**Background**

Emergency services and event-safety teams need a lookout and radio relay that stays in the air for a whole shift. Batteries alone don't allow that. We need a folding industrial quadcopter with a power module under its belly, fed from the ground through a cable. Its own battery takes over if the cable supply fails.

**Goals**

- Payload: 6 kg on the belly, including the power module and the hanging cable. Take-off mass: 15.8 kg at most.
- Mass ready to fly, with battery and module but without cable: 11.24 kg.
- Thrust: twice the take-off weight.
- Cable power carries the hover and recharges the battery at the same time, for eight hours.
- If cable power is lost, the rotors keep running, with at least 20 minutes of flight left at the take-off limit.
- One person unfolds it without tools. It must not start with an arm unlocked.
- The battery is changed without tools, in rain, without wetting the electronics.
- It senses obstacles on all sides, above and below, with the module fitted.

**Constraints**

- Folded, with legs, battery and module on, it fits a case 650 x 650 x 550 mm inside.
- At least 40 mm of ground clearance under the module.
- The ground station gives 400 V DC, 9 A at most, over two cores without an earth. The fleet's chargers fix the on-board system at 48.2 V nominal.
- Outdoor use in rain and dust; the aim is IP55.
- 2,000 aircraft a year.
- Build cost of 7,500 euros at most, with tooling spread over three years.

The designer's answer:

**Power first, because it sets the rotor**

At 15.8 kg each rotor lifts 38.7 N in hover and must reach 78 N. I start with a 635 mm propeller, which sweeps 0.317 m². The induced speed is √(38.7 / (2 × 1.2 × 0.317)) = 7.1 m/s. At a figure of merit of 0.65 that takes 425 W at the shaft. With 85% for motor and drive, four rotors draw 2.0 kW, and the electronics add 0.1 kW.

A 457 mm propeller would shorten everything, but it has about half the area and needs 1.39 times the power. A 977 Wh pack, 80% used, would then last 16 minutes. The larger propeller gives 0.8 × 977 / 2,100 = 22 minutes. It can't grow much further: the front and rear motors on one side stand 688 mm apart, which leaves 53 mm between the discs.

I take 3,000 rpm in hover. The torque is 425 / 314 = 1.35 N m, and at double thrust about 2.7 N m. A 70 x 12 mm outrunner at 110 rpm per volt gives 0.087 N m/A, so 1.6 N m at 18 A and 3 N m at 35 A. It drives the propeller directly. A gearbox would add mass and wear to save torque that I already have. Rotors hang under the arms, which leaves the tops of the rear pods free for satellite antennas.

**Arms that fold, but don't nod**

The front arm is the worse one: 78 N at 389 mm from the lock is 30 N m. A 25 mm carbon tube with a 1 mm wall sees 78 × 343 / 421 = 64 MPa where it leaves its root. The same tube in aluminium would weigh about 30 g more, and mass is short. Whether the tube, its glue and the locked cone with its plastic sleeve bear this load for the aircraft's life has still to be worked out, then tested.

A hinge pin with a spring bolt would be quickest to use, but it holds only as tightly as its clearances. The fork's cheeks are about 27 mm apart, middle to middle, so 0.05 mm of play there moves the motor by 0.7 mm. I let the pin guide the fold only. The shoulder and the arm root each carry half of a 6 degree cone, and a sleeve with an M33 x 2 thread screws over both. It opens in five and a half turns. The pin lies 18 mm beside the tube's axis, so the wires run straight through the middle, with slack in the hull for the fold. Two disc springs on each pin give friction, so that a folded arm stays put.

The rear arms fold forward and rise; the front arms fold aft and sink below them. The propellers are turned and their blades folded first. A plunger switch in each shoulder feels the sleeve, and the aircraft arms only with all four made. A switch that made 0.4 mm before the sleeve is tight would pass 0.08 mm of play on the cone, so each is set to make at 0.1 mm. A feeler gauge reads the gap between the shoulder and the tight sleeve; then the arm is folded, and the switch is turned until it makes under a bar that shims hold 0.1 mm further out. At each service the gap is read again, and the switch is reset if the cone has worn.

**Where the arm loads go**

Diagonal beams from arm to arm would cross the battery bay. Instead each pair of arms meets in a yoke at one end of the hull, so left and right moments balance in metal with a 3 mm wall. The hull between them is a moulded tub in glass-filled nylon, 2.2 mm thick, with steel limiters under the yoke screws so that the plastic doesn't creep away from them.

Two 10 mm aluminium beams cross the hull's floor. They tie the leg sockets together and take the four M4 payload screws. The struts and skids are carbon tubes of 20 and 18 mm. One cross screw frees each leg.

**A battery that can come out in the rain**

The pack weighs 4.72 kg and lifts straight out of the top by a folding handle. Ribs guide it onto its plug, and a sprung latch holds it until a thumb draws the latch back. With the pack out, rain falls into the bay, so a bulkhead and a floor wall off the avionics and the power board, and foam closes the gap round the plug. The motor drives lie under their heat sink. The two fans above it stand open in the bay and get wet, so their motors are sealed, like those of the module's fans. The hull is pitched 15 degrees nose up, so water runs aft to the drains. The covers of the roof meet on foam squeezed from 1.6 to 1.1 mm, the main inlets have filters, and the boards are coated after soldering, all but their contacts.

**The module under the belly**

Hover and charging at 10 A need 2.1 + 0.54 = 2.6 kW. Two 1.75 kW converter bricks could supply 3.5 kW, but with about 140 W of loss that would take 9.1 A from the ground, so the power board holds them to 3.2 kW. Inside the hull they would compete with the power board and four motor drives for the 56 mm under the battery, so they get their own case. They lie on a finned sink, and a baffle makes two fans draw all their air between the fins. I estimate 40 K over the air at full output. The 400 V board stands above the bricks on nylon standoffs. The bricks feed the battery's bus through an ideal diode, so the rotors shouldn't notice when the cable dies; the changeover is to be tested. The cable pulls on an eye bolt, not on its plug.

The module would blind a radar behind it, so the downward radar sits ahead of it. Cameras, rangers, two more radars and a dome lidar cover the rest.

**What 2,000 a year and the price allow**

Milling yokes and hinges from solid needs no dies, but costs machine time on every aircraft. I die-cast them in A380 and machine only the faces and holes that have to fit. One arm root and one sleeve serve all four arms, so their tools make 8,000 a year; each shoulder fits left and right. Covers, pods and blades are injection moulded with draft. The module's case and both sinks are sawn from extrusions, brackets are laser-cut and bent sheet, and pads and filters are die-cut. Stators, magnet rings, bearings, tubes, sensors, fans, converters and the battery are bought.

**Assembly and service**

Drives, beams and power board go into the open hull from above and the leg sockets onto its sides, then come the yokes with their shoulders, the avionics frame and the covers. Each motor is built, run and balanced on the bench. Slots in its bell let a driver reach its screws, so it goes on and off whole. The motor plugs lie in the battery bay, so an arm can be changed without opening the nose.

**Check against the brief**

- Ready-to-fly mass, 11.24 kg: missed. I estimate 12.4 kg. The castings, hull and module must lose 1.16 kg; where has to be worked out part by part.
- 6 kg payload within 15.8 kg: missed. Only 3.4 kg is left for cable beside the module. This is the first thing to work on. If that mass can't be found, I'll ask the buyer whether less cable will do.
- Double thrust: 4 × 78 = 312 N against 310 N at 15.8 kg; to be tested.
- Hover and charging for eight hours: the power suffices on paper, at about 7 A from the ground. Brick temperature and endurance are to be tested.
- 20 minutes on battery: 22 by estimate, to be tested.
- Unfolding without tools: met.
- No start with an arm unlocked: to be tested, with a known limit. The switch makes 0.1 mm, a twentieth of a turn, before the sleeve is tight, which leaves 2 × 0.1 × tan 6° = 0.02 mm of play on the cone. Wear adds to that until the switch is reset; a sleeve left there must not shake loose in the test. Heat adds to it too: the plastic sleeve grows more than the aluminium cone, by roughly 0.03 mm across for 30 K, so it goes 0.15 mm further on and the play becomes 2 × 0.25 × tan 6° = 0.05 mm. At 30 K colder it stops 0.15 mm sooner, about 0.05 mm short of where the switch makes, so by this sum the aircraft won't arm. The sleeve needs a material that grows like the cone; then the lock has to be tested hot and cold.
- Battery change without tools: met. Dry electronics: missed. The battery plug's contacts face up in the open bay, so rain gets into them; they need a shutter that the pack opens. The two drive fans do get wet too, but their motors are sealed; the rest is to be tested.
- Sensing all round: sensors fitted, coverage to be tested.
- Case: met, about 470 x 500 mm folded and 482 mm high.
- Ground clearance: met, 45 mm under the aft guard loop.
- 400 V supply and 48.2 V system: the voltages are met. With the bricks held to 3.2 kW, and about 130 W of loss, the current is 3,330 / 400 = 8.3 A. It stays within 9 A as long as the cable loses no more than 30 V; to be tested.
- IP55: missed. The module's fan outlets are open slots 5 mm wide, and a jet can get through them to the space round the 400 V board, so they need a hood; the rest is to be tested, and I claim no rating yet.
- 2,000 a year: the processes suit it.
- Cost: not costed. Shared castings, sawn profiles and bent sheet serve it, but parts, assembly and tooling over 6,000 aircraft have to be added up against the 7,500 euros before release.

I see three more weak spots. There is no stop button on board: the pilot disarms the drives, and cutting the ground supply alone leaves the battery running. A button on board would lie between the rotors, so a latching stop on the ground, guarded against use in flight, must cut the drives over its own link; losing that link in flight must not stop them. This need is missed: the stop's receiver, its antenna and the way it cuts the drives have to be worked out. The 400 V side floats, because the cable has no earth. An insulation monitor on the ground cuts both cores at the first leak to earth, before a second one can shock someone. It comes with the aircraft, in a box that goes between the ground station and the cable and has its own earth spike. It can't see a leak to the airframe, so the 400 V must also be off before anyone touches the aircraft. The aft guard loop passes 0.4 mm under the cable's eye, so the shackle has to straddle it; that needs a trial with the real shackle.

Not yet in the model that follows:
- The ground stop's parts on board: these hold up its release.
- The insulation monitor with its box, the battery plug's shutter, the hood over the module's outlets and the new sleeve material: so do these.
- The lighter parts: these hold it up too, unless the buyer accepts the shortfall.

design.py (build123d, millimetres) builds the pieces and their assembly, and ends with product, the parts list, where each made piece names the folder of its shop programs. Its other words: bodies: what moves as one, the first standing still; joins: how the copies of a body hold; joints: a tree, each at 0 in the pose drawn; stops: copies that meet at the end of a range; followers: pushed along until they touch; springs: their two ends; cables: drawn only; order: each copy with the way it comes from, and how far; show: about six seconds of the product at work; yearly: how many are made in a year; spec: the ratings, loads, sizes and flows of such a product; drives: what moves each axis; tools: tool points with their payload; balances: it walks, flies, swims or balances. Part 1 of 5:

FILE: design.py
"""Folding industrial quadcopter with a tether power module on its belly."""

import math
from functools import cache
from typing import NamedTuple

from build123d import *


# The nose points to -x, the left side to -y. Hull, yokes, battery and module are pitched nose up,
# and are measured in the belly's frame: u aft along the belly, y across, w up from the belly.
PITCH = 15
BELLY_Z = 227
BELLY = Location((0, 0, BELLY_Z), (0, PITCH, 0))
LEFT, RIGHT = -1, 1
SIDES = (LEFT, RIGHT)
DRAFT = 1
STOCK, SLEEVE_STOCK = 0.4, 0.15  # left on castings, and in the moulded sleeve, for machining
SEAM = 0.3  # gap between two covers
SEAL_T, SEAL_GAP = 1.6, 1.1  # foam strip in the seams of the roof, free and squeezed
DOWEL = (3, 6)
M3_CLEAR, M4_CLEAR = 3.4, 4.5
THREAD_PITCH = {2: 0.4, 2.5: 0.45, 3: 0.5, 4: 0.7, 5: 0.8}


class Arm(NamedTuple):
    name: str
    side: int
    blade_angle: float  # where the propeller stands, from +x
    spin: int  # 1 anticlockwise from above
    x: float  # motor axis
    y: float
    z: float  # top of the motor
    rise: float  # tube axis above the motor
    sweep: float  # aft of straight out
    droop: float
    reach: float  # lock sleeve to motor axis, along the tube
    roll: float  # of the hinge about the tube; the arm rises by it as it folds
    fold: float
    shoulder: float  # from the yoke to the lock sleeve


FRONT_ARM = dict(x=-319, y=452, z=235, rise=21, sweep=-22.2, droop=5.5, reach=389, roll=-5, fold=96, shoulder=48)
REAR_ARM = dict(x=364, y=372, z=257, rise=25, sweep=26, droop=4.5, reach=328, roll=15, fold=108, shoulder=37)
ARMS = [
    Arm("front left", LEFT, 157, 1, **FRONT_ARM),
    Arm("front right", RIGHT, 24, -1, **FRONT_ARM),
    Arm("rear left", LEFT, 42, -1, **REAR_ARM),
    Arm("rear right", RIGHT, 147, 1, **REAR_ARM),
]
FRONT_ARMS, REAR_ARMS = ARMS[:2], ARMS[2:]

# Hull
HULL_WALL, HULL_HALF, HULL_DRAFT = 2.2, 59.5, 0.6
KEEL_HALF, CHINE = 44, 9  # flat of the belly; height of its bevel
HULL_FRONT, HULL_TAIL, TAIL_LEAN = -138, 171, 2.5
HULL_TOP, HULL_STEP = 154, (130, 105)  # the rim steps down at this u, to this w, under the rear yoke
RIM_FRONT, RIM_PEAK = (-116, 326.5), (94, 361.3)  # x, z of the seam along the side, which runs down to the nose
BLISTER = (-134, -76, 31, 7)  # u from, u to, half width, depth
RUNNERS = (42, 146, 38, 3, 4.5)  # two ribs under the tail: u from, u to, y, width, depth
BELLY_CAMERAS = [(-90, -17), (-90, 17)]
BELLY_LAMP = (-90, 0)
BELLY_RADAR_U = -112  # ahead of the tether module, so that it sees the ground
FLOOR_RIBS, LIMBER = (-62, 145), 4  # u; the gap in the middle that lets water by
DRAINS, DRAIN_D = [(157, -20), (157, 20), (-83, -8.5), (-83, 8.5)], 3  # at the low ends of hull and blister
RAILS = [(-20, 104, 1), (30, 124, 0.35)]  # battery guides: u, top, play a side; the rear pair locates the pack
RAIL_REACH, RAIL_TIP, RAIL_RAMP, RAIL_DRAFT, FUNNEL = 45, 1.3, 24, 0.55, (12, 18)  # funnel under each of the pack's grooves: half width, height
BEAMS = (-37, 21)  # u of the two cross beams that carry legs and payload
BELLY_SCREWS = [(u, y) for u in BEAMS for y in (-27, 27)]  # M4 payload mount
LEAD_HOLE = (4, 0)  # the module's port
PORT_THREAD, PORT_D, PORT_ENDS, PORT_GROMMET = 20, 25, (3, 9, 36), (25, 29)  # its socket and plug; below the belly: start and end of the thread, end of the plug
MOTOR_PLUG, MOTOR_POLES = (30, 16, 15), 4  # length as mated, diameter, height over its flat; the hinge passes 18.7
FRONT_PLUG, REAR_PLUG = (59, 30), (16, 49)  # both lie open in the battery bay: u, y on the air baffle; y, w on the tail wall
COAX_PLUG, COAX_PLUG_AT = (16, 10, 5), (-38, 45.5)  # as mated; u, w on the side wall, under the bay's floor
CHIN_SCREWS = [(-128, -37), (-128, 37)]
FRONT_SIDE_SCREWS = [(-108, 319), (-66, 326)]  # x, z
REAR_SIDE_SCREW = (121, 141)  # u, w
REAR_TAIL_SCREWS = [(-14, 96), (14, 96)]  # y, w, under the tail cover
LIMITERS, LIMITER_FLANGE = {3: (3.2, 6, 2.7, 7.5), 4: (4.3, 7, 2.3, 9)}, 0.6  # sleeves round the yoke screws: bore, outside, length, flange
VENT_WINDOW = [(47, 22, 5), (141, 22, 5), (139, 96, 8), (108, 96, 14), (49, 66, 8)]
VENT_RIM = [(31, 11, 6), (157, 11, 6), (158, 104, 10), (128, 104, 4), (122, 112, 4), (98, 112, 12), (35, 76, 10)]
VENT_SCREWS = [(39, 32), (60, 81), (149, 32), (149, 94)]
VENT_YOKE_SCREW, VENT_RELIEF = (108, 105), 8.2  # the vent stands clear of this screw
VENT_HIGH, VENT_WALL, VENT_BAR, VENT_BOSS = 6.5, 1.6, 53, 2.6
VENT_RIBS, VENT_RIB = [(51, 82), (93, 105)], (4, 17, 1.2)  # upright, on the top of the frame: u, w; width, length, height over the frame
VENT_GATE = (90, 6, 1.3)  # u, width and height of the land for the gate
GRILLE_T, FILTER_T = 1.5, 2
TAIL_COVER = (37, 20, 103, 8)  # half width, w from, w to, height
TAIL_SCREWS = [(y, w) for w in (96, 27) for y in (-29, 29)]
TAIL_NUT = (4.2, 6.5, 1)  # shank, flange, its thickness

# Yokes and arm hinges; along the arm, x = 0 is the inner end of the locked sleeve
YOKE_WALL = 3
FRONT_YOKE_X, CHIN = -171.7, (-165, 20)
REAR_YOKE_X, REAR_YOKE_PART, LEDGE = 222.5, 138, 4
EAR_T, TROUGH = 4.5, (37, 89)  # half width and lower edge of the wire trough under the rear yoke
SHOULDER_R, SHOULDER_TAPER, SHOULDER_BORE, FORK_WEB = 20, 1, 15.3, 3.5
SHOULDER_CIRCLE, SHOULDER_SPIGOT, SHOULDER_FOOT = 33, (25, 2.5, 21), (26, 12)  # spigot: outside, length, bore; foot: bore, length
SEAT_R, SEAT_LENGTH, SEAT_ANGLE = 18.2, 10, 6  # the split cone under the sleeve
TAKE_UP = 0.6  # the sleeve can go so much further: the turned cones scatter by 0.04, which is 0.2 of travel, and the rest is for wear
MOUTH = -TAKE_UP - 0.3
PIN_X, PIN_Y, PIN_D, KNUCKLE_R, EYE_R = -13, 18, 6, 6.5, 8  # radii of the lug and of the fork round the pin
FORK_HALF, LUG_HALF, LUG_HEEL, HEEL_FLAT = 16, 10, 7, 3  # the heel is the lug's inner edge, beside the wires
BUSH, SHIM, DISC_SPRING = (8, 6), (6, 12, 0.5), (6.2, 12.5, 0.7, 1, 0.78)  # spring: bore, outside, thickness, free and fitted height
FRICTION_WASHER, PIN_BUSH = (6.1, 12.5, 1), (9, 4)
SUPPORT_WASHER = (6, 12, 1.2)  # the pin's shank guides both disc springs and ends inside this washer
SLOT_HALF = LUG_HALF + FRICTION_WASHER[2]  # lug, washer and shim go in with 0.5 to spare
PIN_HEAD, PIN_KEY, PIN_THREAD, PIN_RELIEF, PIN_ENDS = 6, (4, 3), 5, (3.8, 1.2), (28.7, 36)  # key: flats, depth; ends of shank and thread under the head
NUT_SEAT = FORK_HALF + DISC_SPRING[2] + DISC_SPRING[4] + SUPPORT_WASHER[2]  # two nested springs pull the pin with 1200 N; their nut stands under the fork
LOCK_THREAD, LOCK_PITCH, LOCK_TRAVEL, RELIEF = 33, 2, 11, (30.2, 3)  # M33 x 2
ROOT_THREAD_END, ROOT_END, FERRULE_D, TUBE_SEAT, TUBE_PIN = 24.5, 46, 30.2, 12, 33
WAIST_D, STOP_SCREW, BRAKE_RING = 28.4, (27.5, 5), (42, 28, 1.5, 2)  # screw: place, length; O-ring: place, bore, cord, groove
WAIST_END = STOP_SCREW[0] + 1.5 + LOCK_TRAVEL
SLEEVE_R, SLEEVE_LENGTH, SLEEVE_NOSE, SLEEVE_THREAD_END, FLUTES = 20.7, 44, (32, 16.8), 26, 16
SLEEVE_CONE = SEAT_LENGTH + 0.2 + TAKE_UP
FORK_HOLE = (-29, 5)  # place along the arm, diameter
LOCK_SWITCH, PLUNGER, SWITCH_RIB = (-20.6, 4, 10), (2.4, 4, 0.6), (3.4, 3.4)  # y, thread, length; diameter, length, how far the tight sleeve pushes it in; half width, height over the switch's axis
SWITCH_SINK = 0.3  # the switch's face lies so far inside the shoulder's
ACCESS_D = 4.2  # holes in each yoke for the driver of the far shoulder's screws
ARM_TUBE, STRUT_TUBE, SKID_TUBE, TUBE_WALL, BOND = 25, 20, 18, 1, 0.1
TUBE_PLAY = 0.06  # the arm tubes are ground to slide into their clamps

# Covers over the nose; rows of the roof are x, z of its shoulder, z where the side ends
COVER_WALL, COVER_HALF, CHEEK_HALF, ROOF_HALF = 2, 60, 64, 45
ROOF = [(-180, 445.5, 428), (-130, 447, 430), (-80, 446, 425), (-25, 435, 412), (30, 419, 396)]
NOSE_X, NOSE_CREASE, NOSE_LEAN, NOSE_HALF, NOSE_FACET = -174, 333, 5, 40, 30
NOSE_SEAM, APRON = -133, (38, 280)  # apron: half width, lower edge
BROW = (421, 430, 7)  # z from, z to, how far its corner stands out
INLET = (6.5, 28.5, 332, 419, 376)  # along the facet from, to; z from, to; z of the bar
INLET_RECESS = (2.2, 0.6)  # round the inlet: width, depth
NOSE_SCREWS = [(-26, 296), (26, 296)]
CHEEK_FOOT = [(-145, 423), (-93, 416), (-77, 339), (9, 353), (-24, 411), (-24, 470), (-145, 470)]
CHEEK_FACE = [(-145, 429), (-88, 421), (-71, 357), (-7, 369), (-30, 410), (-30, 469), (-145, 469)]
CHEEK_SLOTS, CHEEK_SLOT, CHEEK_BAR = [((-75.5, 356), (-89, 417), 9), ((0, 364), (-23, 400), 6)], 3.8, 1.6  # foot, head and windows of each air slot; its width; bars
HOOD_SEAM = [(22, 350), (-13, 411), (-9, 460)]
HOOD_SCREWS = [(-126, 413), (-126, 337)]
HOOD_TIE, TIE_D = (-17, 406), 6
SIDE_CAMERA, SIDE_RANGER, RANGER = (-108, 409), (-113, 343), (11, 21)
LIDAR_X, LIDAR_BODY, LIDAR_PLINTH, LIDAR_HOLES, DOME_R, DOME_Z = -113, 47, 54, 38, 21, 456
CAMERA_D, CAMERA_BEZEL, CAMERA_KEY, BEZEL_SINK, CORNER_CAMERA_D = 11, 13, 2, 0.3, 19
FAIRING, FAIRING_RIM = (-61, 40, 418, 37, 21), (11, 6.2)  # round each roof camera: x, y, z and half axes of its foot, inside the hood; radius of its rim, depth under the camera's face
FAIRING_PIN, FAIRING_POCKET = (-47.5, 47.4, 11.5), (-53, 432.3, 14, 53.8)  # its cores: x, y, diameter; x, z, diameter, y of the floor
LIDAR_GAP, LIDAR_SEAL = 1.5, (2.2, 5)  # seal: thickness, height
RADAR = (44, 26, 4)

# Avionics frame, cross beams and what they carry
SHEET_T, BEND_R = 2, 2
FRAME_HALF, FRAME_WEB, FRAME_FRONT, FRAME_Z, SHELF_Z, SHELF = 57.8, -52, -131, (311, 419), 436, (31, -139)
FRAME_NOTCH, FRAME_WINDOW = (-115.5, 328), (-96, -68, 346, 406)
NOSE_BEAM, SHELF_SCREWS, BROW_SCREWS = (6, 407, 417), (-27.3, 27.3), [(-35.5, 425.5), (35.5, 425.5)]  # beam: thickness, lower edge, top of its arch
FLIGHT_BOARD, FLIGHT_HOLES, FLIGHT_Z, STANDOFF, DAMPER = (84, 60), (74, 50), 382, 4, (7, 8)
COMPUTER, COMPUTER_HOLES, COMPUTER_Z, HARNESS_PLUG = (80, 56, 22), (72, 48), 350, (76, 8, 8)
BEAM_T, BEAM_W, BEAM_EAR, BEAM_ARCH = 10, (10, 27), (49.3, 39), (22, 13)  # ear: inner edge, top; arch over the wires: half width, top
POWER_BOARD, POWER_U, POWER_SPACER, POWER_SCREW_Y = (124, 86), -36, 3, 38.5
POWER_HOLES = [*((BEAMS[0] - POWER_U, side * POWER_SCREW_Y) for side in SIDES), (BEAMS[1] - POWER_U, 0)]
POWER_W = BEAM_W[1] + POWER_SPACER
BATTERY_PLUG, PLUG_U, PLUG_BLADE, PLUG_SLOT, PLUG_PITCH = (16, 48, 25), -20, (8, 1.6), (9.4, 1.9), 8
PLUG_PINS = [(x, 19) for x in (-3.75, -1.25, 1.25, 3.75)]
DRIVE_PLUG = (28, 17, 11)  # as mated
DRIVE_SINK, DRIVE_SINK_U, DRIVE_SINK_W, DRIVE_FINS = (118, 106, 4), 92, 25, (7, 1.4, 10.5)  # fins: on each half, thickness, height
DRIVE_FIN_FIRST, DRIVE_FIN_PITCH, BAFFLE_T = 9, 8, 0.8
DRIVE_BOARD, DRIVE_HOLES, DRIVE_PITCH, DRIVE_SPACER = (56, 50), (48, 42), (58, 54), 2
PAD_T = 2.5  # the thermal pad is squeezed by a fifth
BOARD_T, BOARD_R, BOARD_HOLE = 1.6, 2, 3.2
# where the leads meet each board, in the board's x and y
DRIVE_PHASES, DRIVE_SUPPLY, DRIVE_SIGNAL = [(24, y) for y in (-9, 0, 9)], [(-12, 5), (-12, -5)], (-4, -21.5)
POWER_OUTLETS, OUTLET_PITCH, OUTLET_HOLE, PORT_PITCH, PORT_HOLE = [(29, y) for y in (-33.5, -16, 16, 33.5)], 7.2, 2.4, 8, 3.2  # the inner plugs leave 15 mm for the port's joints
POWER_FLIGHT, POWER_COMPUTER, POWER_FANS = (-33, -2), (-42, 17), (16, -37)
FLIGHT_PORTS = [(x, -26) for x in (-25.5, -8, 9.7, 25.5)]
INPUT_TERMINAL, INPUT_OUTLETS = [(-22, -38), (-11, -38)], [(-38, side * 20 + pole * 8) for side in SIDES for pole in SIDES]
RECEIVER = (10, 40, 26)
RECEIVER_SCREWS = [(-15, 305), (15, 305)]  # y, z

# The bay's bulkhead and floor, which keep rain off the boards while the battery is out
BAY_T, FLOOR_STANDOFF, FLOOR_U, FLOOR_PLAY = 1.5, (22, 10), (-52.5, 35), 0.5  # standoff: length, stud
FLOOR_W = POWER_W + BOARD_T + FLOOR_STANDOFF[0]
FLOOR_LEDGE, PLUG_GASKET = (8, 51), (4.5, 4)  # u and inner edge of the hull's rib under each side; width and thickness of the foam round the battery plug
BULKHEAD_U, BULKHEAD_KNEE, BULKHEAD_LEAN, BULKHEAD_LIP = -53.5, 115, 21, 6  # its aft face; above this w it leans forward, ahead of the rear air slots
BULKHEAD_EDGE = [(57.4, 270), (57.4, 348), (61.4, 366), (61.3, 404), (60, 413.5, 10), (47, 429, 10), (39, 433.4, 10), (5, 434.6)]  # y, z
BULKHEAD_SCREWS, BULKHEAD_BOSS = [(y, z) for z in (335, 413) for y in (-47, 47)], 9

# Battery
BATTERY_ROOF = [(-20, 433.5, 411), (44, 414.5, 392), (110, 394, 372), (205, 365, 345)]
BATTERY_HALF, BATTERY_TAIL = 61, 163.6
BATTERY_BLOCK = (-52, 120, 49, 58)  # u from, u to, half width, w of its floor
HANDLE, HANDLE_PIVOT = (136, 40, 172), (13, 181)  # u and half width of the lid inside it, w of its underside; u, w
HANDLE_PIN, HANDLE_NOSE, HANDLE_SWING = (6, 7), 10.2, 125  # pins: diameter, length; the pack hangs free at 114 degrees, short of the stop
HANDLE_GAP, HANDLE_RESTS = 1.5, [(128, -50), (128, 50)]
GAUGE = (132, 152, 158, 163)  # window of the charge lamps: u from, u to, w from, w to
LATCH_U, LATCH_LAP, LATCH_TRAVEL, LATCH_PLAY, TOE = 176.5, 3.6, 6, 0.3, 4.6
LATCH_PLATE, LATCH_TUNNEL, LATCH_NOSE = (-10.5, 9.5, 15, 2.8), (5, 7.6, -9, 5.9), 10.1  # x from, x to, half width, thickness; half width, height, spring's seat, channel; height
LATCH_SCREWS, LATCH_POST = (-9.5, 9.5), (7.3, 10, 5.3)  # post: place, length, height
LATCH_TAB = (2.6, 24, 15)  # for the thumb: thickness, width, height
LATCH_SPRING = (0.6, 5.2, 9, 18)  # wire, outside, coils, free length: 4 N shut and 12 N open

# Pods; x runs outward from the motor axis
POD_WALL, POD_NECK, POD_BARREL = 2.2, (-27, 16.8), (-47, 15.3)
BARREL_RIBS, BARREL_RIB = (-43, -37.5, -32), (2.6, 1.8)  # under the barrel: x; width, height
POD_SEAT, POD_STOP = -22, -15  # the seat goes through the end wall, and the tube stops at the motor's bosses
FRONT_TOWER = [(0, 8, 42, 38), (14, 9, 41.8, 36.5), (27, 11, 41.6, 34), (36, 15, 41.4, 27), (46, 18.5, 41.2, 22.5), (62, 19.5, 41, 21.3), (78, 20.3, 40.7, 20.4), (94, 21, 40.4, 19.6)]  # z, x from, x to, width
REAR_TOWER = [(0, -5, 42, 42), (14, -3.5, 41.3, 40.5), (28, -1.5, 40.3, 38.5), (42, 1, 39, 37)]
CLAMP_SCREWS, CLAMP_REACH, CLAMP_LUG, SLIT, POD_CORE = (-42.5, -34), 18.3, 4, 1.6, 22.4
POD_KEY, KEY_SLOT = (-20, -9, 2.8, 12), (3.1, 7)  # key: x from, x to, width, height over the tube's axis; slot in the tube: width, depth
LIGHT_Z, LIGHT = 17, (13, 27, 4)
GNSS_X, GNSS_D, GNSS_HIGH, GNSS_SPIGOT, GNSS_SEAM = 20, 42, 51, 20, 10
HOUSING, HOUSING_HALF, HOUSING_TOP, HOUSING_FLOOR, HOUSING_WALL = (-124, -48), 19.5, 21, 15, 1.5
HOUSING_SCREWS = [(x, y) for x in (-25, 25) for y in (-15.5, 15.5)]
HOUSING_SLIT = (40, 1.5)  # under the seam on each side: length, height

# Motor
MOTOR_D, SKIRT, BELL_TOP, BELL_FLOOR, BELL_BOSS, MOTOR_HIGH = 80, 8, 9, 26.5, 24, 29
BASE_T, TOWER_D, TOWER_END = 2.5, 21, 22
STATOR_D, STATOR_BORE, STATOR_Z, STACK, SLOTS, POLES = 70, 44, 10.5, 12, 24, 28
MAGNET_RING = (77, 9.5, 14)  # outside, top, height
AIR_GAP, MAGNET_T = 0.4, 1.4  # N40SH magnets; the rest of the ring is the steel that carries their flux
BEARING = (8, 16, 5)  # 688
BEARING_SEAT, JOURNAL, BELL_PRESS = BEARING[1] + 0.02, BEARING[0] + 0.005, 0.025  # the outer rings slide in, the inner ones are tight (k5)
BEARING_SPRING, SHAFT_WASHER = (13, 15.7, 0.6), (4.3, 12, 1.6)
BEARING_Z = (6, 22)  # their lower faces
SHAFT_HEAD, SPIGOT = (10.4, 1.5), (14, 1.8)
MOTOR_CIRCLE, WIRE_HOLE = 30, (30, 10)
DRIVER_SLOT = (7, 13.4, 41)  # in the bell, for the motor screws and their driver: width, length, angle of the first

# Propeller, 635 x 254
PIVOT, PIVOT_D, ROOT_T, ROOT_R, WASHER_T = 22, 6, 4.4, 10.8, 0.5
HUB_T, HUB_GAP, HUB_HALF, HUB_SCREW, PIVOT_HEAD = 2, 6, 16, 11, (9, 1.2)
BLADE_SPRING = HUB_GAP - ROOT_T - 2 * WASHER_T  # fitted height of the wave spring under each blade
BLADE_FOLD = 90
# radius, leading edge, its height, chord, pitch angle, thickness
BLADE = [(30, 10.3, 0, 20.6, 0, 4.1), (39, 10.5, 0, 21, 0, 4.1), (52, 13, 1.2, 28, 8, 4.1), (68, 17.5, 2.8, 42, 16, 4.1), (88, 20, 3.5, 52, 19, 4), (120, 19.5, 4, 50, 16.5, 3.7), (160, 17, 4.5, 44, 14, 3.2),
         (205, 14, 5, 37, 11.2, 2.7), (250, 11, 5.5, 30, 9.2, 2.2), (282, 8.5, 6, 25, 8.2, 1.9), (296, 6.5, 5.5, 22, 7.8, 1.7), (307, 1, 1.5, 17, 7.5, 1.5), (317, -8, -3.5, 9, 7, 1.3)]
BLADE_EDGE, BLADE_SECTIONS, BLADE_STEPS = 0.9, 36, [0, 0.06, 0.18, 0.35, 0.55, 0.78, 1]  # places along the chord

# Legs
SKID_Y, SKID_Z, SKID_ENDS, SKID_TOE, STRUT_LEAN = 215, 13, (-168, 156), 4.7, 33
STRUT_ENDS = (14, 258)  # along the strut from the skid
SOCKET_MOUTH, SOCKET_TOP, SOCKET_R, COLLAR, SOCKET_PIN = 204, 279, 15, (17.5, 20), 214
SOCKET_PIN_OFFSET, TEE_PIN = 2.5, 27  # the cross screw lies off centre, so that a leg goes in one way only
SOCKET_FLANGE, SOCKET_T = (-44, 28, 12, 40), 6.5
SOCKET_SCREWS = [(u, w) for u in BEAMS for w in (34, 18)]
TEE_LENGTH, TEE_HIGH, TEE_WALL = 38, 36, 2.4
CAP_D, CAP_BORE, CAP_LENGTH, CAP_END, CAP_SHOULDER = 26, 17.5, 21, 4, -6

# Tether module
BOX_U, BOX_W, BOX_HALF, BOX_BEVEL, BOX_WALL, BOX_CAP = (-56, 135), (-140, -56), 72, 6, 2, 10
BOX_SCREWS = [(y, w) for y in (-47.5, 47.5) for w in (-61.5, -134.5)]
BOX_WINDOW, BOX_WINDOW_W = (91, 21), -112.5
CORNER_VENTS = (-122, -117, -112, -107, -102, -90, -85, -80, -75)
GRILLE_SCREWS = [(y, w) for y in (-50, 50) for w in (-96, -104)]
LOOPS, LOOP_HALF, LOOP_DROP, LOOP_R, LOOP_D, LOOP_STUB, LOOP_THREAD = (-28, 100), 29, 21, 7, 3, 7, 11
EYE_U, TETHER_SOCKET, TETHER_THREAD = 100, (99, -77), 12
BRACKET_U, BRACKET_HALF, BRACKET_DROP, CRADLE_TOP, BRACKET_JOIN = (-50, 40), 38, 48.5, -35.5, (29, -42)
CRADLE_HALF, CRADLE_R = 44, 5
CRADLE_SCREWS = [(u, y) for u in (-34, 24) for y in (-28, 28)]
BOX_SINK, BOX_SINK_U, BOX_SINK_TOP, BOX_LEG, BOX_FINS = (112, 104, 4), 36, -104, (40, 6, 90), (14, 1.2, 29.5, 5)  # fins: count, thickness, height, pitch
BOX_BAFFLE_T, BOX_BAFFLE_SCREWS = 1.5, [(-40, -116), (40, -116)]  # on the ends of the sink's legs
BRICK, BRICK_Y, BRICK_HOLES, BRICK_PAD = (110, 35.5, 9.4), 20, 100, (0.5, 0.4)  # pad: free and squeezed
INPUT_BOARD, INPUT_HOLES, INPUT_STANDOFF = (90, 102), (80, 94), 20  # 8 mm of air between the 400 V pins and the bricks
FAN, FAN_HOLES, FAN_T, FAN_BORE, FAN_HUB = 40, 32, 10, 37.4, 21
BOX_FANS, BOX_FAN_T = [(-22, -113), (22, -113)], 28
GLAND_AT, GLAND_THREAD, GLAND_D, GLAND_AXIS, ELBOW = (108, 0), (20, 9), 22, 16, 30  # thread: diameter, length; elbows of gland and plug reach so far to the right
INLET_PLUG, INLET_PLUG_AT, BOX_DRAIN_U = (28, 12, 10), (103, -100), 116

UP = (Align.CENTER, Align.CENTER, Align.MIN)
DOWN = (Align.CENTER, Align.CENTER, Align.MAX)
FLIP = Rot(180, 0, 0)
FAR = 600


# Places


def sin(degrees):
    return math.sin(math.radians(degrees))


def cos(degrees):
    return math.cos(math.radians(degrees))


def tan(degrees):
    return math.tan(math.radians(degrees))


def pitched(x, z):
    """u and w of the point x, z."""
    return x * cos(PITCH) - (z - BELLY_Z) * sin(PITCH), x * sin(PITCH) + (z - BELLY_Z) * cos(PITCH)


def point(place, x=0, y=0, z=0):
    return (place * Pos(x, y, z)).position


def way(place, x=0, y=0, z=0):
    return point(place, x, y, z) - place.position


def facing(at, direction):
    """A place at that point, with its z along the direction."""
    return Location(Plane(at, z_dir=direction))


def grid(across, along):
    return [(x, y) for x in (-across / 2, across / 2) for y in (-along / 2, along / 2)]


def circle(count, diameter, first=0):
    return [(diameter / 2 * cos(first + 360 * k / count), diameter / 2 * sin(first + 360 * k / count)) for k in range(count)]


def hull_half(w):
    return HULL_HALF + w * tan(HULL_DRAFT)


def flank(side):
    """The hull's side face, in the belly's frame: x along it, y up, z out."""
    return Location(Plane((0, side * HULL_HALF, 0), x_dir=(-side, 0, 0), z_dir=(0, side * cos(HULL_DRAFT), -sin(HULL_DRAFT))))


def on_flank(side, u, w, out=0):
    return flank(side) * Pos(-side * u, w, out)


def on_tail(y=0, w=0, out=0):
    return Location(Plane((HULL_TAIL, 0, 0), x_dir=(0, 1, 0), z_dir=(cos(TAIL_LEAN), 0, -sin(TAIL_LEAN)))) * Pos(y, w, out)


def on_cheek(side, x, z, half=COVER_HALF):
    return Location(Plane((x, side * half, z), x_dir=(-side, 0, 0), z_dir=(0, side, 0)))


def across(x):
    """The plane across the aircraft at x (or u): its own x is y, its own y is up."""
    return Plane.YZ.offset(x)


def lengthwise(y):
    """The upright plane at y, seen from the left."""
    return Plane.XZ.offset(-y)


def pod_place(arm):
    return Location(Plane((arm.x, arm.side * arm.y, arm.z), x_dir=(sin(arm.sweep), arm.side * cos(arm.sweep), 0), z_dir=(0, 0, 1)))


def tube_in_pod(arm):
    return Pos(0, 0, arm.rise) * Rot(0, arm.droop, 0)


def tube_place(arm):
    return pod_place(arm) * tube_in_pod(arm)


def hand(arm):
    """1 if the hinge lies to the left of the tube, looking outward."""
    return 1 if arm.side * arm.sweep > 0 else -1


def hinge_place(arm):
    """x outward along the tube, y toward the pin."""
    return tube_place(arm) * Pos(-arm.reach, 0, 0) * Rot(90 - hand(arm) * (90 - arm.roll), 0, 0)


def pin_place(arm):
    """The middle of the pin, z up."""
    return hinge_place(arm) * Pos(PIN_X, PIN_Y, 0) * Rot(90 - 90 * hand(arm), 0, 0)


def rotor_place(arm):
    return Location((arm.x, arm.side * arm.y, arm.z), (0, 0, arm.blade_angle))


def strut_place(side):
    """The middle of the tee, z up the strut."""
    return Location((0, side * SKID_Y, SKID_Z), (side * STRUT_LEAN, 0, 0))


def skid_place(side):
    """The middle of the tee, z aft along the skid."""
    return facing((0, side * SKID_Y, SKID_Z), (cos(SKID_TOE), -side * sin(SKID_TOE), 0))


# Sketches


def outline(plane, corners):
    """A face through corners (x, y) or (x, y, radius)."""
    points, ends = [Vector(c[0], c[1]) for c in corners], []
    for k, corner in enumerate(corners):
        here, radius = points[k], corner[2] if len(corner) > 2 else 0
        back, on = (points[k - 1] - here).normalized(), (points[(k + 1) % len(points)] - here).normalized()
        half = back.get_angle(on) / 2
        ends.append((here + back * radius / tan(half), here + (back + on).normalized() * (radius / sin(half) - radius), here + on * radius / tan(half)) if radius else (here,))
    edges = []
    for k, end in enumerate(ends):
        if len(end) == 3:
            edges.append(Edge.make_three_point_arc(*end))
        edges.append(Edge.make_line(end[-1], ends[(k + 1) % len(ends)][0]))
    return plane.location * Face(Wire(edges))


def inset(corners, by):
    """The corners of an anticlockwise outline, moved in."""
    points, moved = [Vector(c[0], c[1]) for c in corners], []
    for k, corner in enumerate(corners):
        before, after = (points[k] - points[k - 1]).normalized(), (points[(k + 1) % len(points)] - points[k]).normalized()
        new = points[k] + Vector(0, 0, 1).cross(before + after) * (by / (1 + before.dot(after)))
        radius = corner[2] if len(corner) > 2 else 0
        moved.append((new.X, new.Y, radius and max(radius - math.copysign(1, before.cross(after).Z) * by, 0.4)))
    return moved


def oblong(x0, x1, y0, y1, radius=0):
    return [(x0, y0, radius), (x1, y0, radius), (x1, y1, radius), (x0, y1, radius)]


def centred(width, height, radius=0, x=0, y=0):
    return oblong(x - width / 2, x + width / 2, y - height / 2, y + height / 2, radius)


def both_halves(half):
    """A whole outline from its half at +x, listed upward."""
    return [*half, *((-c[0], *c[1:]) for c in reversed(half) if c[0])]


def tapered(plane, corners, height, draft=DRAFT):
    """A prism that narrows by the draft as it leaves the plane."""
    ends = (outline(plane, corners), outline(plane.offset(height), inset(corners, abs(height) * tan(draft))))
    return Solid.make_loft([face.outer_wire() for face in ends], ruled=True)


def prism(plane, corners, height):
    return Solid.extrude(outline(plane, corners), plane.z_dir * height)


def peg(place, diameter, height, draft=DRAFT):
    """A round boss or core pin that narrows by the draft as it leaves the place."""
    plane = Plane(place if height > 0 else place * Rot(180, 0, 0))
    if not draft:
        return Solid.make_cylinder(diameter / 2, abs(height), plane)
    return Solid.make_cone(diameter / 2, diameter / 2 - abs(height) * tan(draft), abs(height), plane)


def evenly(rows, count):
    """Rows at even steps of their first size, on curves through the given rows that never overshoot them."""
    rates = [[(v - u) / (b[0] - a[0]) for u, v in zip(a, b)] for a, b in zip(rows, rows[1:])]
    slopes = [rates[0], *([2 * p * q / (p + q) if p * q > 0 else 0 for p, q in zip(a, b)] for a, b in zip(rates, rates[1:])), rates[-1]]
    eased = []
    for i in range(count):
        x = rows[0][0] + (rows[-1][0] - rows[0][0]) * i / (count - 1)
        k = max(k for k in range(len(rates)) if rows[k][0] <= x)
        step = rows[k + 1][0] - rows[k][0]
        t = (x - rows[k][0]) / step
        eased.append([(1 - t) ** 2 * ((1 + 2 * t) * a + t * step * p) + t * t * ((3 - 2 * t) * b + (t - 1) * step * q) for a, b, p, q in zip(rows[k], rows[k + 1], slopes[k], slopes[k + 1])])
    return eased


def turned(profile, place=Location()):
    """The solid of a profile of (radius, z) about the place's z."""
    return place * Solid.revolve(outline(Plane.XZ, profile), 360, Axis.Z)


class Bore(NamedTuple):
    """A hole that is drilled after forming; it runs down the place's -z."""

    place: Location
    d: float
    depth: float
    finish: str = "drill"  # or "ream", "blind ream", "tap", "blind tap", or "seat", which ends in the drill's point


def bored(hole):
    radius, depth = hole.d / 2, hole.depth
    if hole.finish == "seat":
        return turned([(0, 0), (radius, 0), (radius, -depth), (0, -depth - radius / tan(59))], hole.place)
    if "blind" not in hole.finish:
        return peg(hole.place, hole.d, -depth, 0)
    if hole.finish == "blind ream":
        core, depth, floor = radius - 0.1, depth + 1.5, depth + 2
    else:
        core, floor = radius - THREAD_PITCH[hole.d] / 2, depth + 3 * THREAD_PITCH[hole.d]
    return turned([(0, 0), (radius, 0), (radius, -depth), (core, -depth), (core, -floor), (0, -floor - core / tan(59))], hole.place)


def camera_seat(place):
    """Notch for a camera's key, its hole, and the cone that its bezel stops on."""
    start = place * Pos(0, 0, 3)
    return [Bore(start * Pos(CAMERA_D / 2, 0, 0), CAMERA_KEY, 9), Bore(start, CAMERA_D + BOND, 11), Bore(start, CAMERA_BEZEL + BOND, 3 + BEZEL_SINK - BOND / 2 / tan(59), "seat")]


def channel(plane, half, high, length):
    """A sheet bent to a U: its web on the plane's x axis, its flanges toward +y."""
    outer, inner = BEND_R + SHEET_T, half - SHEET_T
    return prism(plane, both_halves([(half, 0, outer), (half, high), (inner, high), (inner, SHEET_T, BEND_R)]), length)


# Hull; the roof is sealed, the vents have filters, the battery bay is walled off from the boards, and what rain gets in drains out at the tail


def hull_plan(w, by, keel=False):
    half, tail = (KEEL_HALF, HULL_TAIL - 10) if keel else (hull_half(w), HULL_TAIL + w * tan(TAIL_LEAN))
    corners = [(HULL_FRONT - 20, -half), (tail - 11, -half, 10), (tail, 17 - half, 10), (tail, half - 17, 10), (tail - 11, half, 10), (HULL_FRONT - 20, half)]
    return outline(Plane.XY.offset(w), inset(corners, by))


def blister(depth=0):
    u0, u1, half, drop = BLISTER
    plan = inset(oblong(u0, u1, -half, half, 12), depth * 0.45)
    return tapered(Plane.XY.offset(depth + 0.01), plan, -drop, 38)


@cache
def hull_skin(depth=0):
    """The hull's outside, or the surface that deep under it."""
    with BuildPart() as skin:
        loft([hull_plan(depth, depth * 0.27, keel=True), hull_plan(CHINE + depth * 0.58, depth), hull_plan(HULL_TOP + 10 + depth, depth)], ruled=True)
        add(blister(depth))
    return skin.part


def rim_line():
    """The hull's rim from the front to the tail, in u and w."""
    (u0, w0), (u1, w1), (step, low) = pitched(*RIM_FRONT), pitched(*RIM_PEAK), HULL_STEP
    front = w0 + (HULL_FRONT + 1 - u0) * (w1 - w0) / (u1 - u0)
    return [(HULL_FRONT - 0.2, -12), (HULL_FRONT + 1, front), (u1, HULL_TOP), (step, HULL_TOP), (step + 1, low), (HULL_TAIL + 20, low)]


def flank_cuts(side):
    """What the hull's side slide forms: vent window and screw holes."""
    window = tapered(Plane(flank(LEFT)).offset(1), inset(VENT_WINDOW, -0.2), -HULL_WALL - 1.5, 3)
    cuts = [window if side == LEFT else window.mirror(Plane.XZ)]
    cuts += [peg(on_flank(side, u, w, 1), M4_CLEAR + 0.1, -HULL_WALL - 1.5) for u, w in SOCKET_SCREWS]
    return cuts + [peg(on_flank(side, u, w, VENT_BOSS + 1), 1.9, -VENT_BOSS - HULL_WALL - 1.5) for u, w in VENT_SCREWS]


def belly_screw_pins():
    return [peg(Pos(u, y, BEAM_W[0]), M4_CLEAR + 0.3, -BEAM_W[0]) for u, y in BELLY_SCREWS]


def keel_camera_place(side):
    return facing((166, side * 51, 0), (0.25, side * 0.3, -0.9))


def belly_camera_places():
    return [Pos(u, y, -BLISTER[3]) * FLIP for u, y in BELLY_CAMERAS]


def rear_seats():
    """Where the sleeves of the rear yoke's screws stand on its metal: on its lugs, then on its trough."""
    lug = lambda u: rear_ear_half() + 0.1 - (HULL_STEP[0] + 8 - u) * tan(0.6)
    return [*(on_cheek(side, u, w, lug(u)) for side in SIDES for u, w in (REAR_SIDE_SCREW, VENT_YOKE_SCREW)), *(on_tail(y, w, -HULL_WALL - 0.05) for y, w in REAR_TAIL_SCREWS)]


def side_seats():
    return [*(BELLY.inverse() * on_cheek(side, x, z, FRAME_HALF) for side in SIDES for x, z in FRONT_SIDE_SCREWS), *rear_seats()]


def chin_seats():
    return [Pos(u, y, HULL_WALL + 0.06) * FLIP for u, y in CHIN_SCREWS]


def hull_bores():
    holes = [Bore(on_tail(y, w, 1), d, HULL_WALL + 2) for (y, w), d in zip(TAIL_SCREWS, (M3_CLEAR, M3_CLEAR, TAIL_NUT[0], TAIL_NUT[0]))]
    holes += [Bore(on_tail(0, 84, 1), 5, HULL_WALL + 2), Bore(Pos(*LEAD_HOLE, -BLISTER[3] - 1) * FLIP, PORT_GROMMET[0], BLISTER[3] + HULL_WALL + 2)]
    holes += [Bore(Pos(u, y, -BLISTER[3] - 1) * FLIP, DRAIN_D, BLISTER[3] + HULL_WALL + 2) for u, y in DRAINS]
    holes += [Bore(seat * Pos(0, 0, 4), LIMITERS[d][1], 5, "ream") for d, seats in ((3, side_seats()), (4, chin_seats())) for seat in seats]
    holes += [hole for place in belly_camera_places() for hole in camera_seat(place)]
    return holes + [Bore(keel_camera_place(side) * Pos(0, 0, 4), CORNER_CAMERA_D + BOND, 26, "seat") for side in SIDES]


def drive_feet():
    """The outer hole of each drive board, through which the sink is screwed to the hull."""
    return grid(*(pitch + holes for pitch, holes in zip(DRIVE_PITCH, DRIVE_HOLES)))


def rail_half(top, w):
    return RAIL_TIP / 2 + (top - w) * tan(RAIL_DRAFT)


def rail(u, top):
    """A battery guide on the right wall; its ramp centres the pack from either side."""
    with BuildPart() as rib:
        add(tapered(Plane.XY, centred(2 * rail_half(top, 0), 20, 0, u, RAIL_REACH + 9), top, RAIL_DRAFT))
        split(bisect_by=Plane((0, RAIL_REACH, top - RAIL_RAMP), z_dir=(0, RAIL_RAMP, RAIL_REACH - HULL_HALF)))
    return rib.part


@cache
def make_hull(drilled=True):
    foot = DRIVE_SINK_W - DRIVE_SPACER - BOARD_T
    with BuildPart() as hull:
        add(hull_skin())
        add(hull_skin(HULL_WALL), mode=Mode.SUBTRACT)
        with BuildPart(mode=Mode.PRIVATE) as ribs:
            add([rail(u, top) for u, top, _ in RAILS])
            add([tapered(Plane.XY, oblong(u - 0.85, u + 0.85, LIMBER / 2, HULL_HALF), 7) for u in FLOOR_RIBS])
            add(tapered(Plane.XY, oblong(FLOOR_LEDGE[0] - 1.1, FLOOR_LEDGE[0] + 1.1, FLOOR_LEDGE[1], HULL_HALF + 1), FLOOR_W, RAIL_DRAFT))
            for u, y in drive_feet()[1::2]:  # a boss, and its rib to the wall
                add([peg(Pos(DRIVE_SINK_U + u, y, 0), 8.2, foot), tapered(Plane.XY, centred(1.9, HULL_HALF - y, 0, DRIVE_SINK_U + u, (HULL_HALF + y) / 2), foot - 1.5)])
            mirror(about=Plane.XZ)
            add(hull_skin(HULL_WALL / 2), mode=Mode.INTERSECT)
        add(ribs.part)
        start, end, y, width, deep = RUNNERS
        add([tapered(Plane.XY.offset(0.5), oblong(start, end, side * y - width / 2, side * y + width / 2, 1.2), -deep - 0.5, 5) for side in SIDES])
        for u, y in BELLY_SCREWS:
            add(peg(Pos(u, y, 1), 9.4, BEAM_W[0] - 1))
        add(belly_screw_pins(), mode=Mode.SUBTRACT)
        add([peg(Pos(DRIVE_SINK_U + u, y, foot), 4, 7 - foot, 0.6) for u, y in drive_feet()], mode=Mode.SUBTRACT)  # M3 heat-set inserts
        for side in SIDES:
            for u, w in VENT_SCREWS:
                add(peg(on_flank(side, u, w, -0.5), 6, VENT_BOSS + 0.5, 2))
            add(flank_cuts(side), mode=Mode.SUBTRACT)
        add(peg(Pos(*BELLY_LAMP, 3), CAMERA_D + BOND, -BLISTER[3] - 4, 0), mode=Mode.SUBTRACT)
        extrude(outline(lengthwise(0), [*rim_line(), (HULL_TAIL + 20, -12)][::-1]), FAR, both=True, mode=Mode.INTERSECT)
        if drilled:
            add([bored(hole) for hole in hull_bores()], mode=Mode.SUBTRACT)
    return hull.part


def vent_skin(depth=0):
    with BuildPart() as skin:
        add(tapered(Plane.XY.offset(-depth), inset(VENT_RIM, depth * 0.7), VENT_HIGH, 22))
        add(tapered(Plane.XY.offset(VENT_HIGH + 1), inset(VENT_WINDOW, -2.5 - depth), -VENT_HIGH - 1 + GRILLE_T - depth * 4, 18), mode=Mode.SUBTRACT)
        if not depth:
            add(prism(Plane.XY, inset(VENT_WINDOW, -2.5), GRILLE_T), mode=Mode.SUBTRACT)
    return skin.part


def vent_counterbores():
    return [peg(Pos(u, w, VENT_HIGH), 6.4, VENT_BOSS + VENT_WALL - VENT_HIGH, 3) for u, w in VENT_SCREWS]


def vent_relief():
    return peg(Pos(*VENT_YOKE_SCREW, 0), VENT_RELIEF, VENT_HIGH + 1, -DRAFT)


@cache
def make_vent_left():
    with BuildPart() as vent:
        add(vent_skin())
        for u, w in VENT_RIBS:
            add(tapered(Plane(Pos(u, w, 0) * Rot(0, 0, PITCH)), centred(*VENT_RIB[:2], 1.8), VENT_HIGH + VENT_RIB[2], 7))
        add(vent_skin(VENT_WALL), mode=Mode.SUBTRACT)
        add(tapered(Plane.XY.offset(GRILLE_T), oblong(VENT_WINDOW[0][0] - 0.5, VENT_WINDOW[1][0] + 0.8, VENT_BAR - 2, VENT_BAR + 2), VENT_HIGH - GRILLE_T - 0.6, 8))
        for u, w in VENT_SCREWS:
            add(peg(Pos(u, w, VENT_HIGH - 1), 8.6, VENT_BOSS + 1 - VENT_HIGH, 3))
            add(peg(Pos(u, w, 0), 2.7, VENT_HIGH), mode=Mode.SUBTRACT)
        add(peg(Pos(*VENT_YOKE_SCREW, VENT_HIGH - 0.5), VENT_RELIEF + 2 * VENT_WALL, 0.5 - VENT_HIGH, 2) & vent_skin(VENT_WALL / 4))
        add(vent_relief(), mode=Mode.SUBTRACT)
        add(vent_counterbores(), mode=Mode.SUBTRACT)
        add(tapered(Plane.XY, centred(VENT_GATE[1], 1.4, 0, VENT_GATE[0], VENT_RIM[0][1] + 0.7), VENT_GATE[2]))
    return vent.part


@cache
def make_vent_right():
    with BuildPart() as vent:
        add(mirror(make_vent_left(), Plane.YZ, mode=Mode.PRIVATE))
    return vent.part


def vent_grille_outline():
    return inset(VENT_WINDOW, -2.2)


def vent_slots():
    """Louvres above the bar, fine slots below it: u from, u to, w, width."""
    (u0, w0, _), (u1, _, _), _, (top_u, top_w, _), (low_u, low_w, _) = VENT_WINDOW
    start = lambda w: max(u0 + 5, low_u + 9 + (w - low_w) * (top_u - low_u) / (top_w - low_w))
    return [(start(w), u1 - 6, w, 4) for w in range(VENT_BAR + 7, top_w - 3, 8)] + [(u0 + 4, u1 - 5, w, 3) for w in range(w0 + 4, VENT_BAR - 3, 7)]


@cache
def make_vent_grille():
    with BuildPart() as grille:
        with BuildSketch():
            add(outline(Plane.XY, vent_grille_outline()))
            for u0, u1, w, width in vent_slots():
                with Locations(((u0 + u1) / 2, w)):
                    SlotOverall(u1 - u0, width, mode=Mode.SUBTRACT)
        extrude(amount=GRILLE_T)
    return grille.part


def vent_filter_outline():
    return inset(VENT_WINDOW, 0.5)


@cache
def make_vent_filter():
    with BuildPart() as pad:  # open-cell foam that sheds spray
        extrude(outline(Plane.XY, vent_filter_outline()), FILTER_T)
    return pad.part


def tail_cover_skin(depth=0):
    half, w0, w1, high = TAIL_COVER
    return tapered(Plane.XY.offset(-depth), inset(oblong(-half, half, w0, w1, 7), depth * 0.85), high, 10)


@cache
def make_tail_cover():
    high = TAIL_COVER[3]
    with BuildPart() as cover:
        add(tail_cover_skin())
        fillet(cover.edges().group_by(Axis.Z)[-1], 1.5)
        add(tail_cover_skin(VENT_WALL), mode=Mode.SUBTRACT)
        for y, w in TAIL_SCREWS:
            add(peg(Pos(y, w, high - 1), 6.6, 1 - high))
            add(peg(Pos(y, w, 0), M3_CLEAR + 0.3, high), mode=Mode.SUBTRACT)
        add(tapered(Plane.XY.offset(high), centred(26, 3.5, 1.5, 0, TAIL_COVER[1] + 7), -0.6, 20), mode=Mode.SUBTRACT)  # window of the status lamp
    return cover.part


# Yokes


def along_arm(x):
    return Pos(x, 0, 0) * Rot(0, 90, 0)


def seat_radius(x):
    return SEAT_R - x * tan(SEAT_ANGLE)


def split_plane(y_side):
    """What lies to one side of the face on which the two halves of the lock cone meet."""
    return Pos(MOUTH, 0, 0) * Rot(0, 0, -DRAFT) * Pos(0, y_side * 50, 0) * Solid.make_box(100, 100, 100, Plane((-50, -50, -50)))


def shoulder_room(arm):
    """Wire passage and the fork's slot; the end of the web that closes the slot stops the fold."""
    floor, root = Pos(PIN_X, PIN_Y, 0) * Rot(0, 0, arm.fold) * Pos(0, KNUCKLE_R + 0.02, 0), -arm.shoulder
    slot = lambda top, half, end: tapered(across(MOUTH + 1), oblong(LUG_HEEL - 1, top, -half, half), end - MOUTH - 1, 0.6)
    web, foot, half = PIN_Y + KNUCKLE_R - FORK_WEB, root + SHOULDER_FOOT[1], SLOT_HALF + (MOUTH + 1 - PIN_X) * tan(0.6)
    with BuildPart() as room:
        add(slot(40, half, PIN_X - 15))
        split(bisect_by=Plane(floor.position, z_dir=way(floor, y=-1)))
        add([slot(web, half, min(foot, PIN_X - 15)), slot(web, 7.8, root + 3)])
        add(peg(along_arm(SEAT_LENGTH + 1), 2 * SHOULDER_BORE, foot - SEAT_LENGTH - 1, DRAFT))
        add(peg(along_arm(foot), SHOULDER_FOOT[0], root + 3 - foot, 3))
        add(peg(along_arm(root + 3), SHOULDER_SPIGOT[2], -3 - SHOULDER_SPIGOT[1], 3))
    return room.part


def shoulder_screws(arm):
    """On the shoulder's foot, looking into the yoke."""
    return [Pos(-arm.shoulder, y, z) * Rot(0, -90, 0) for y, z in circle(4, SHOULDER_CIRCLE, 45)]


def shoulder_pilots(arm):
    return [peg(place, 2.2, -6.5, 1.5) for place in shoulder_screws(arm)]


def shoulder_dowel(arm):
    """It clocks the shoulder on its yoke; z looks into the yoke."""
    return Pos(-arm.shoulder, -SHOULDER_CIRCLE / 2, 0) * Rot(0, -90, 0)


def shoulder_bores(arm):
    (x, d), (y, switch, long), top = FORK_HOLE, LOCK_SWITCH, PIN_Y + EYE_R + 1.5
    holes = [Bore(Pos(PIN_X, PIN_Y, FORK_HALF + 1), PIN_BUSH[0], 2 * FORK_HALF + 2, "ream"), Bore(Pos(x, top, 0) * Rot(-90, 0, 0), d, top - y, "seat")]
    holes += [Bore(Pos(0, y, 0) * along_arm(MOUTH), switch - THREAD_PITCH[switch], MOUTH - x, "seat"), Bore(Pos(0, y, 0) * along_arm(MOUTH), switch, long + 1.5, "blind tap")]
    holes += [Bore(shoulder_dowel(arm) * Pos(0, 0, 1), DOWEL[0], DOWEL[1] / 2 + 1.2, "seat")]
    return holes + [Bore(place, 3, 8, "blind tap") for place in shoulder_screws(arm)]

def shoulder(arm, stock):
    """The fixed half of a hinge, with its fork and its half of the lock cone; x runs outward, y to the pin. With stock, it is the casting."""
    root, knuckle = -arm.shoulder, PIN_X + EYE_R
    with BuildPart() as stub:
        add(peg(along_arm(MOUTH), 2 * (seat_radius(MOUTH) + stock), SEAT_LENGTH - MOUTH, SEAT_ANGLE))
        add(split_plane(1), mode=Mode.SUBTRACT)
        add(peg(along_arm(MOUTH), 2 * SHOULDER_R, root - MOUTH, -SHOULDER_TAPER))
        add(peg(along_arm(root), SHOULDER_SPIGOT[0] - 0.1, -SHOULDER_SPIGOT[1], 2))
        with BuildPart(mode=Mode.PRIVATE) as fork:
            add(tapered(across(knuckle), oblong(4, PIN_Y + EYE_R - 0.1, -FORK_HALF + 0.1, FORK_HALF - 0.1, 2.5), root - knuckle, -0.6))
            extrude(outline(Plane.XY, [(root - 1, 0), (knuckle - 0.1, 0), (knuckle - 0.1, PIN_Y + EYE_R + 0.1, EYE_R), (root - 1, PIN_Y + EYE_R + 2)]), FORK_HALF + 2, both=True, mode=Mode.INTERSECT)
        add(fork.part)
        half, high = SWITCH_RIB
        add(tapered(across(MOUTH), oblong(LOCK_SWITCH[0] - high, -SEAT_R + 1, -half, half, 2.5), root - MOUTH, -0.6))  # round the lock switch
        add([shoulder_room(arm), *shoulder_pilots(arm)], mode=Mode.SUBTRACT)
        if not stock:
            add([bored(hole) for hole in shoulder_bores(arm)], mode=Mode.SUBTRACT)
    return stub.part


@cache
def make_front_shoulder(stock=0):
    return shoulder(FRONT_ARMS[0], stock)


@cache
def make_rear_shoulder(stock=0):
    return shoulder(REAR_ARMS[0], stock)


def in_yoke(arm):
    return BELLY.inverse() * hinge_place(arm)


def facet(arm):
    """The face of a yoke that an arm's shoulder stands on, looking inward."""
    return Plane(point(in_yoke(arm), -arm.shoulder), z_dir=way(in_yoke(arm), -1))


def upright(x, looking):
    """The plane x = const in the belly's frame."""
    u, w = pitched(x, BELLY_Z)
    return Plane((u, 0, w), x_dir=(0, 1, 0), z_dir=(looking * cos(PITCH), 0, looking * sin(PITCH)))


def behind_wall(arm, place):
    """The lower rear screws of the front shoulders are reached through the yoke's mouth."""
    lowest = min(shoulder_screws(arm), key=lambda other: point(in_yoke(arm) * other).Z - point(in_yoke(arm) * other).X)
    return arm in REAR_ARMS or place.position != lowest.position


def facet_bores(arms, access):
    """Spigot, dowel and screws of each shoulder; across the yoke, the holes for their driver, which begin that far from each screw."""
    holes = [Bore(in_yoke(arm) * along_arm(1 - arm.shoulder), SHOULDER_SPIGOT[0], YOKE_WALL + 1.5) for arm in arms]
    holes += [Bore(in_yoke(arm) * shoulder_dowel(arm) * Pos(0, 0, -1) * FLIP, DOWEL[0], YOKE_WALL + 1.5, "blind ream") for arm in arms]
    holes += [Bore(in_yoke(arm) * place * Pos(0, 0, -1) * FLIP, M3_CLEAR, YOKE_WALL + 1.5) for arm in arms for place in shoulder_screws(arm)]
    return holes + [Bore(in_yoke(arm) * place * Pos(0, 0, access), ACCESS_D, 32) for arm in arms for place in shoulder_screws(arm) if behind_wall(arm, place)]


def lock_switch_place(arm):
    """Its face, looking at the sleeve's mouth."""
    return hinge_place(arm) * Pos(0, LOCK_SWITCH[0], 0) * along_arm(MOUTH - SWITCH_SINK)


def front_yoke_skin(depth=0):
    top = pitched(*RIM_FRONT)[1] + 5
    section = both_halves([(KEEL_HALF, 0, 4), (hull_half(CHINE), CHINE, 4), (hull_half(top), top)])
    with BuildPart() as skin:
        add(tapered(across(HULL_FRONT - SEAM + 0.01 * depth), inset(section, depth), -70, DRAFT))
        split(bisect_by=Plane(BELLY.inverse() * facing((0, 0, RIM_FRONT[1] - SEAM - depth), (0, 0, -1))))
        split(bisect_by=upright(FRONT_YOKE_X, 1).offset(depth))
        split(bisect_by=Plane((CHIN[0], 0, 0), z_dir=(sin(CHIN[1]), 0, cos(CHIN[1]))).offset(depth))
        for arm in FRONT_ARMS:
            split(bisect_by=facet(arm).offset(depth))
    return skin.part


def front_ear_half():
    return FRAME_HALF - SHEET_T - 0.05


def front_yoke_bores():
    holes = [Bore(Pos(u, y, HULL_WALL - 1) * Rot(180, 0, 0), 4, 8, "tap") for u, y in CHIN_SCREWS]
    holes += [Bore(BELLY.inverse() * on_cheek(side, *FRONT_SIDE_SCREWS[0], front_ear_half() + 1), 3, EAR_T + 2, "tap") for side in SIDES]
    holes += [Bore(BELLY.inverse() * facing((FRONT_YOKE_X - 1, y, z), (-1, 0, 0)), 3, YOKE_WALL + 4, "tap") for y, z in NOSE_SCREWS]
    return holes + facet_bores(FRONT_ARMS, 124)


@cache
def make_front_yoke(drilled=True):
    (u, w), ear = pitched(*FRONT_SIDE_SCREWS[0]), front_ear_half()
    with BuildPart() as yoke:
        add(front_yoke_skin())
        add(front_yoke_skin(YOKE_WALL), mode=Mode.SUBTRACT)
        with BuildPart(mode=Mode.PRIVATE) as lugs:  # they reach into the hull
            add(tapered(across(HULL_FRONT - SEAM), oblong(-ear - 2, -ear + EAR_T, w - 11, w + 4.2, 1), -40, -0.6))
            add(tapered(across(HULL_FRONT - SEAM), centred(11, 7, 1, CHIN_SCREWS[0][1], HULL_WALL + 2.5), -50, -0.6))
            add(front_yoke_skin(YOKE_WALL / 2), mode=Mode.INTERSECT)
            add(tapered(across(HULL_FRONT - 1), oblong(-ear - 0.1, -ear + EAR_T - 0.05, w - 10.9, w + 4.1, 1), u + 8 - HULL_FRONT, 0.6))
            add(tapered(across(HULL_FRONT - 1), centred(10.9, 5.9, 1, CHIN_SCREWS[0][1], HULL_WALL + 2.9), CHIN_SCREWS[0][0] + 7 - HULL_FRONT, 0.6))
            mirror(about=Plane.XZ)
        add(lugs.part)
        if drilled:
            add([bored(hole) for hole in front_yoke_bores()], mode=Mode.SUBTRACT)
    return yoke.part


def rear_ear_half():
    return hull_half(VENT_YOKE_SCREW[1]) - HULL_WALL - 0.05


def rear_yoke_skin(depth=0):
    step, low = HULL_STEP
    section = inset(both_halves([(hull_half(low), low + SEAM, 4), (hull_half(low), HULL_TOP, 4)]), depth)
    with BuildPart() as skin:
        add(tapered(across(REAR_YOKE_PART), section, 75, DRAFT))
        add(tapered(across(REAR_YOKE_PART), section, step + 1 + SEAM - REAR_YOKE_PART - depth / 10, -DRAFT if depth else DRAFT))
        for arm in REAR_ARMS:
            split(bisect_by=facet(arm).offset(depth))
        if not depth:  # a ledge closes the hull's corners
            add(tapered(across(REAR_YOKE_PART), centred(2 * hull_half(low) - 1, LEDGE, 1, 0, low + SEAM + LEDGE / 2), 45, DRAFT) & hull_skin())
        split(bisect_by=upright(REAR_YOKE_X, -1).offset(depth))
    return skin.part


def trough(depth=0):
    """It takes the wires up into the rear yoke, and its end takes the tail screws."""
    (half, foot), low, start = TROUGH, HULL_STEP[1], REAR_YOKE_PART - 3 * depth
    with BuildPart() as body:
        add(tapered(across(start), oblong(depth - half, half - depth, foot - 3 * depth, low + 2 + depth), HULL_TAIL + 5 - start))
        split(bisect_by=Plane(on_tail(out=-HULL_WALL - 0.05 - EAR_T * bool(depth))), keep=Keep.BOTTOM)
    return body.part


def latch_place():
    return Pos(LATCH_U, 0, HULL_TOP - (LATCH_U - REAR_YOKE_PART) * tan(DRAFT)) * Rot(0, DRAFT, 0)


def receiver_screw_place(y, z):
    return facing((REAR_YOKE_X, y, z), (1, 0, 0))


def latch_screw_places():
    return [latch_place() * Pos(0, y, 0) for y in LATCH_SCREWS]


def rear_yoke_bores():
    holes = [Bore(seat * Pos(0, 0, 1), 3, EAR_T + 2, "tap") for seat in rear_seats()]
    holes += [Bore(on_tail(y, w, 1 - HULL_WALL), 3, EAR_T + 2, "tap") for y, w in TAIL_SCREWS[:2]]
    holes += [Bore(BELLY.inverse() * receiver_screw_place(y, z) * Pos(0, 0, 1), M3_CLEAR, YOKE_WALL + 2) for y, z in RECEIVER_SCREWS]
    holes += [Bore(place * Pos(0, 0, 1), 3, 7.6, "tap") for place in latch_screw_places()] + [Bore(latch_place() * Pos(LATCH_POST[0], 0, 1), DOWEL[0], 7.6, "ream")]
    return holes + facet_bores(REAR_ARMS, 126)
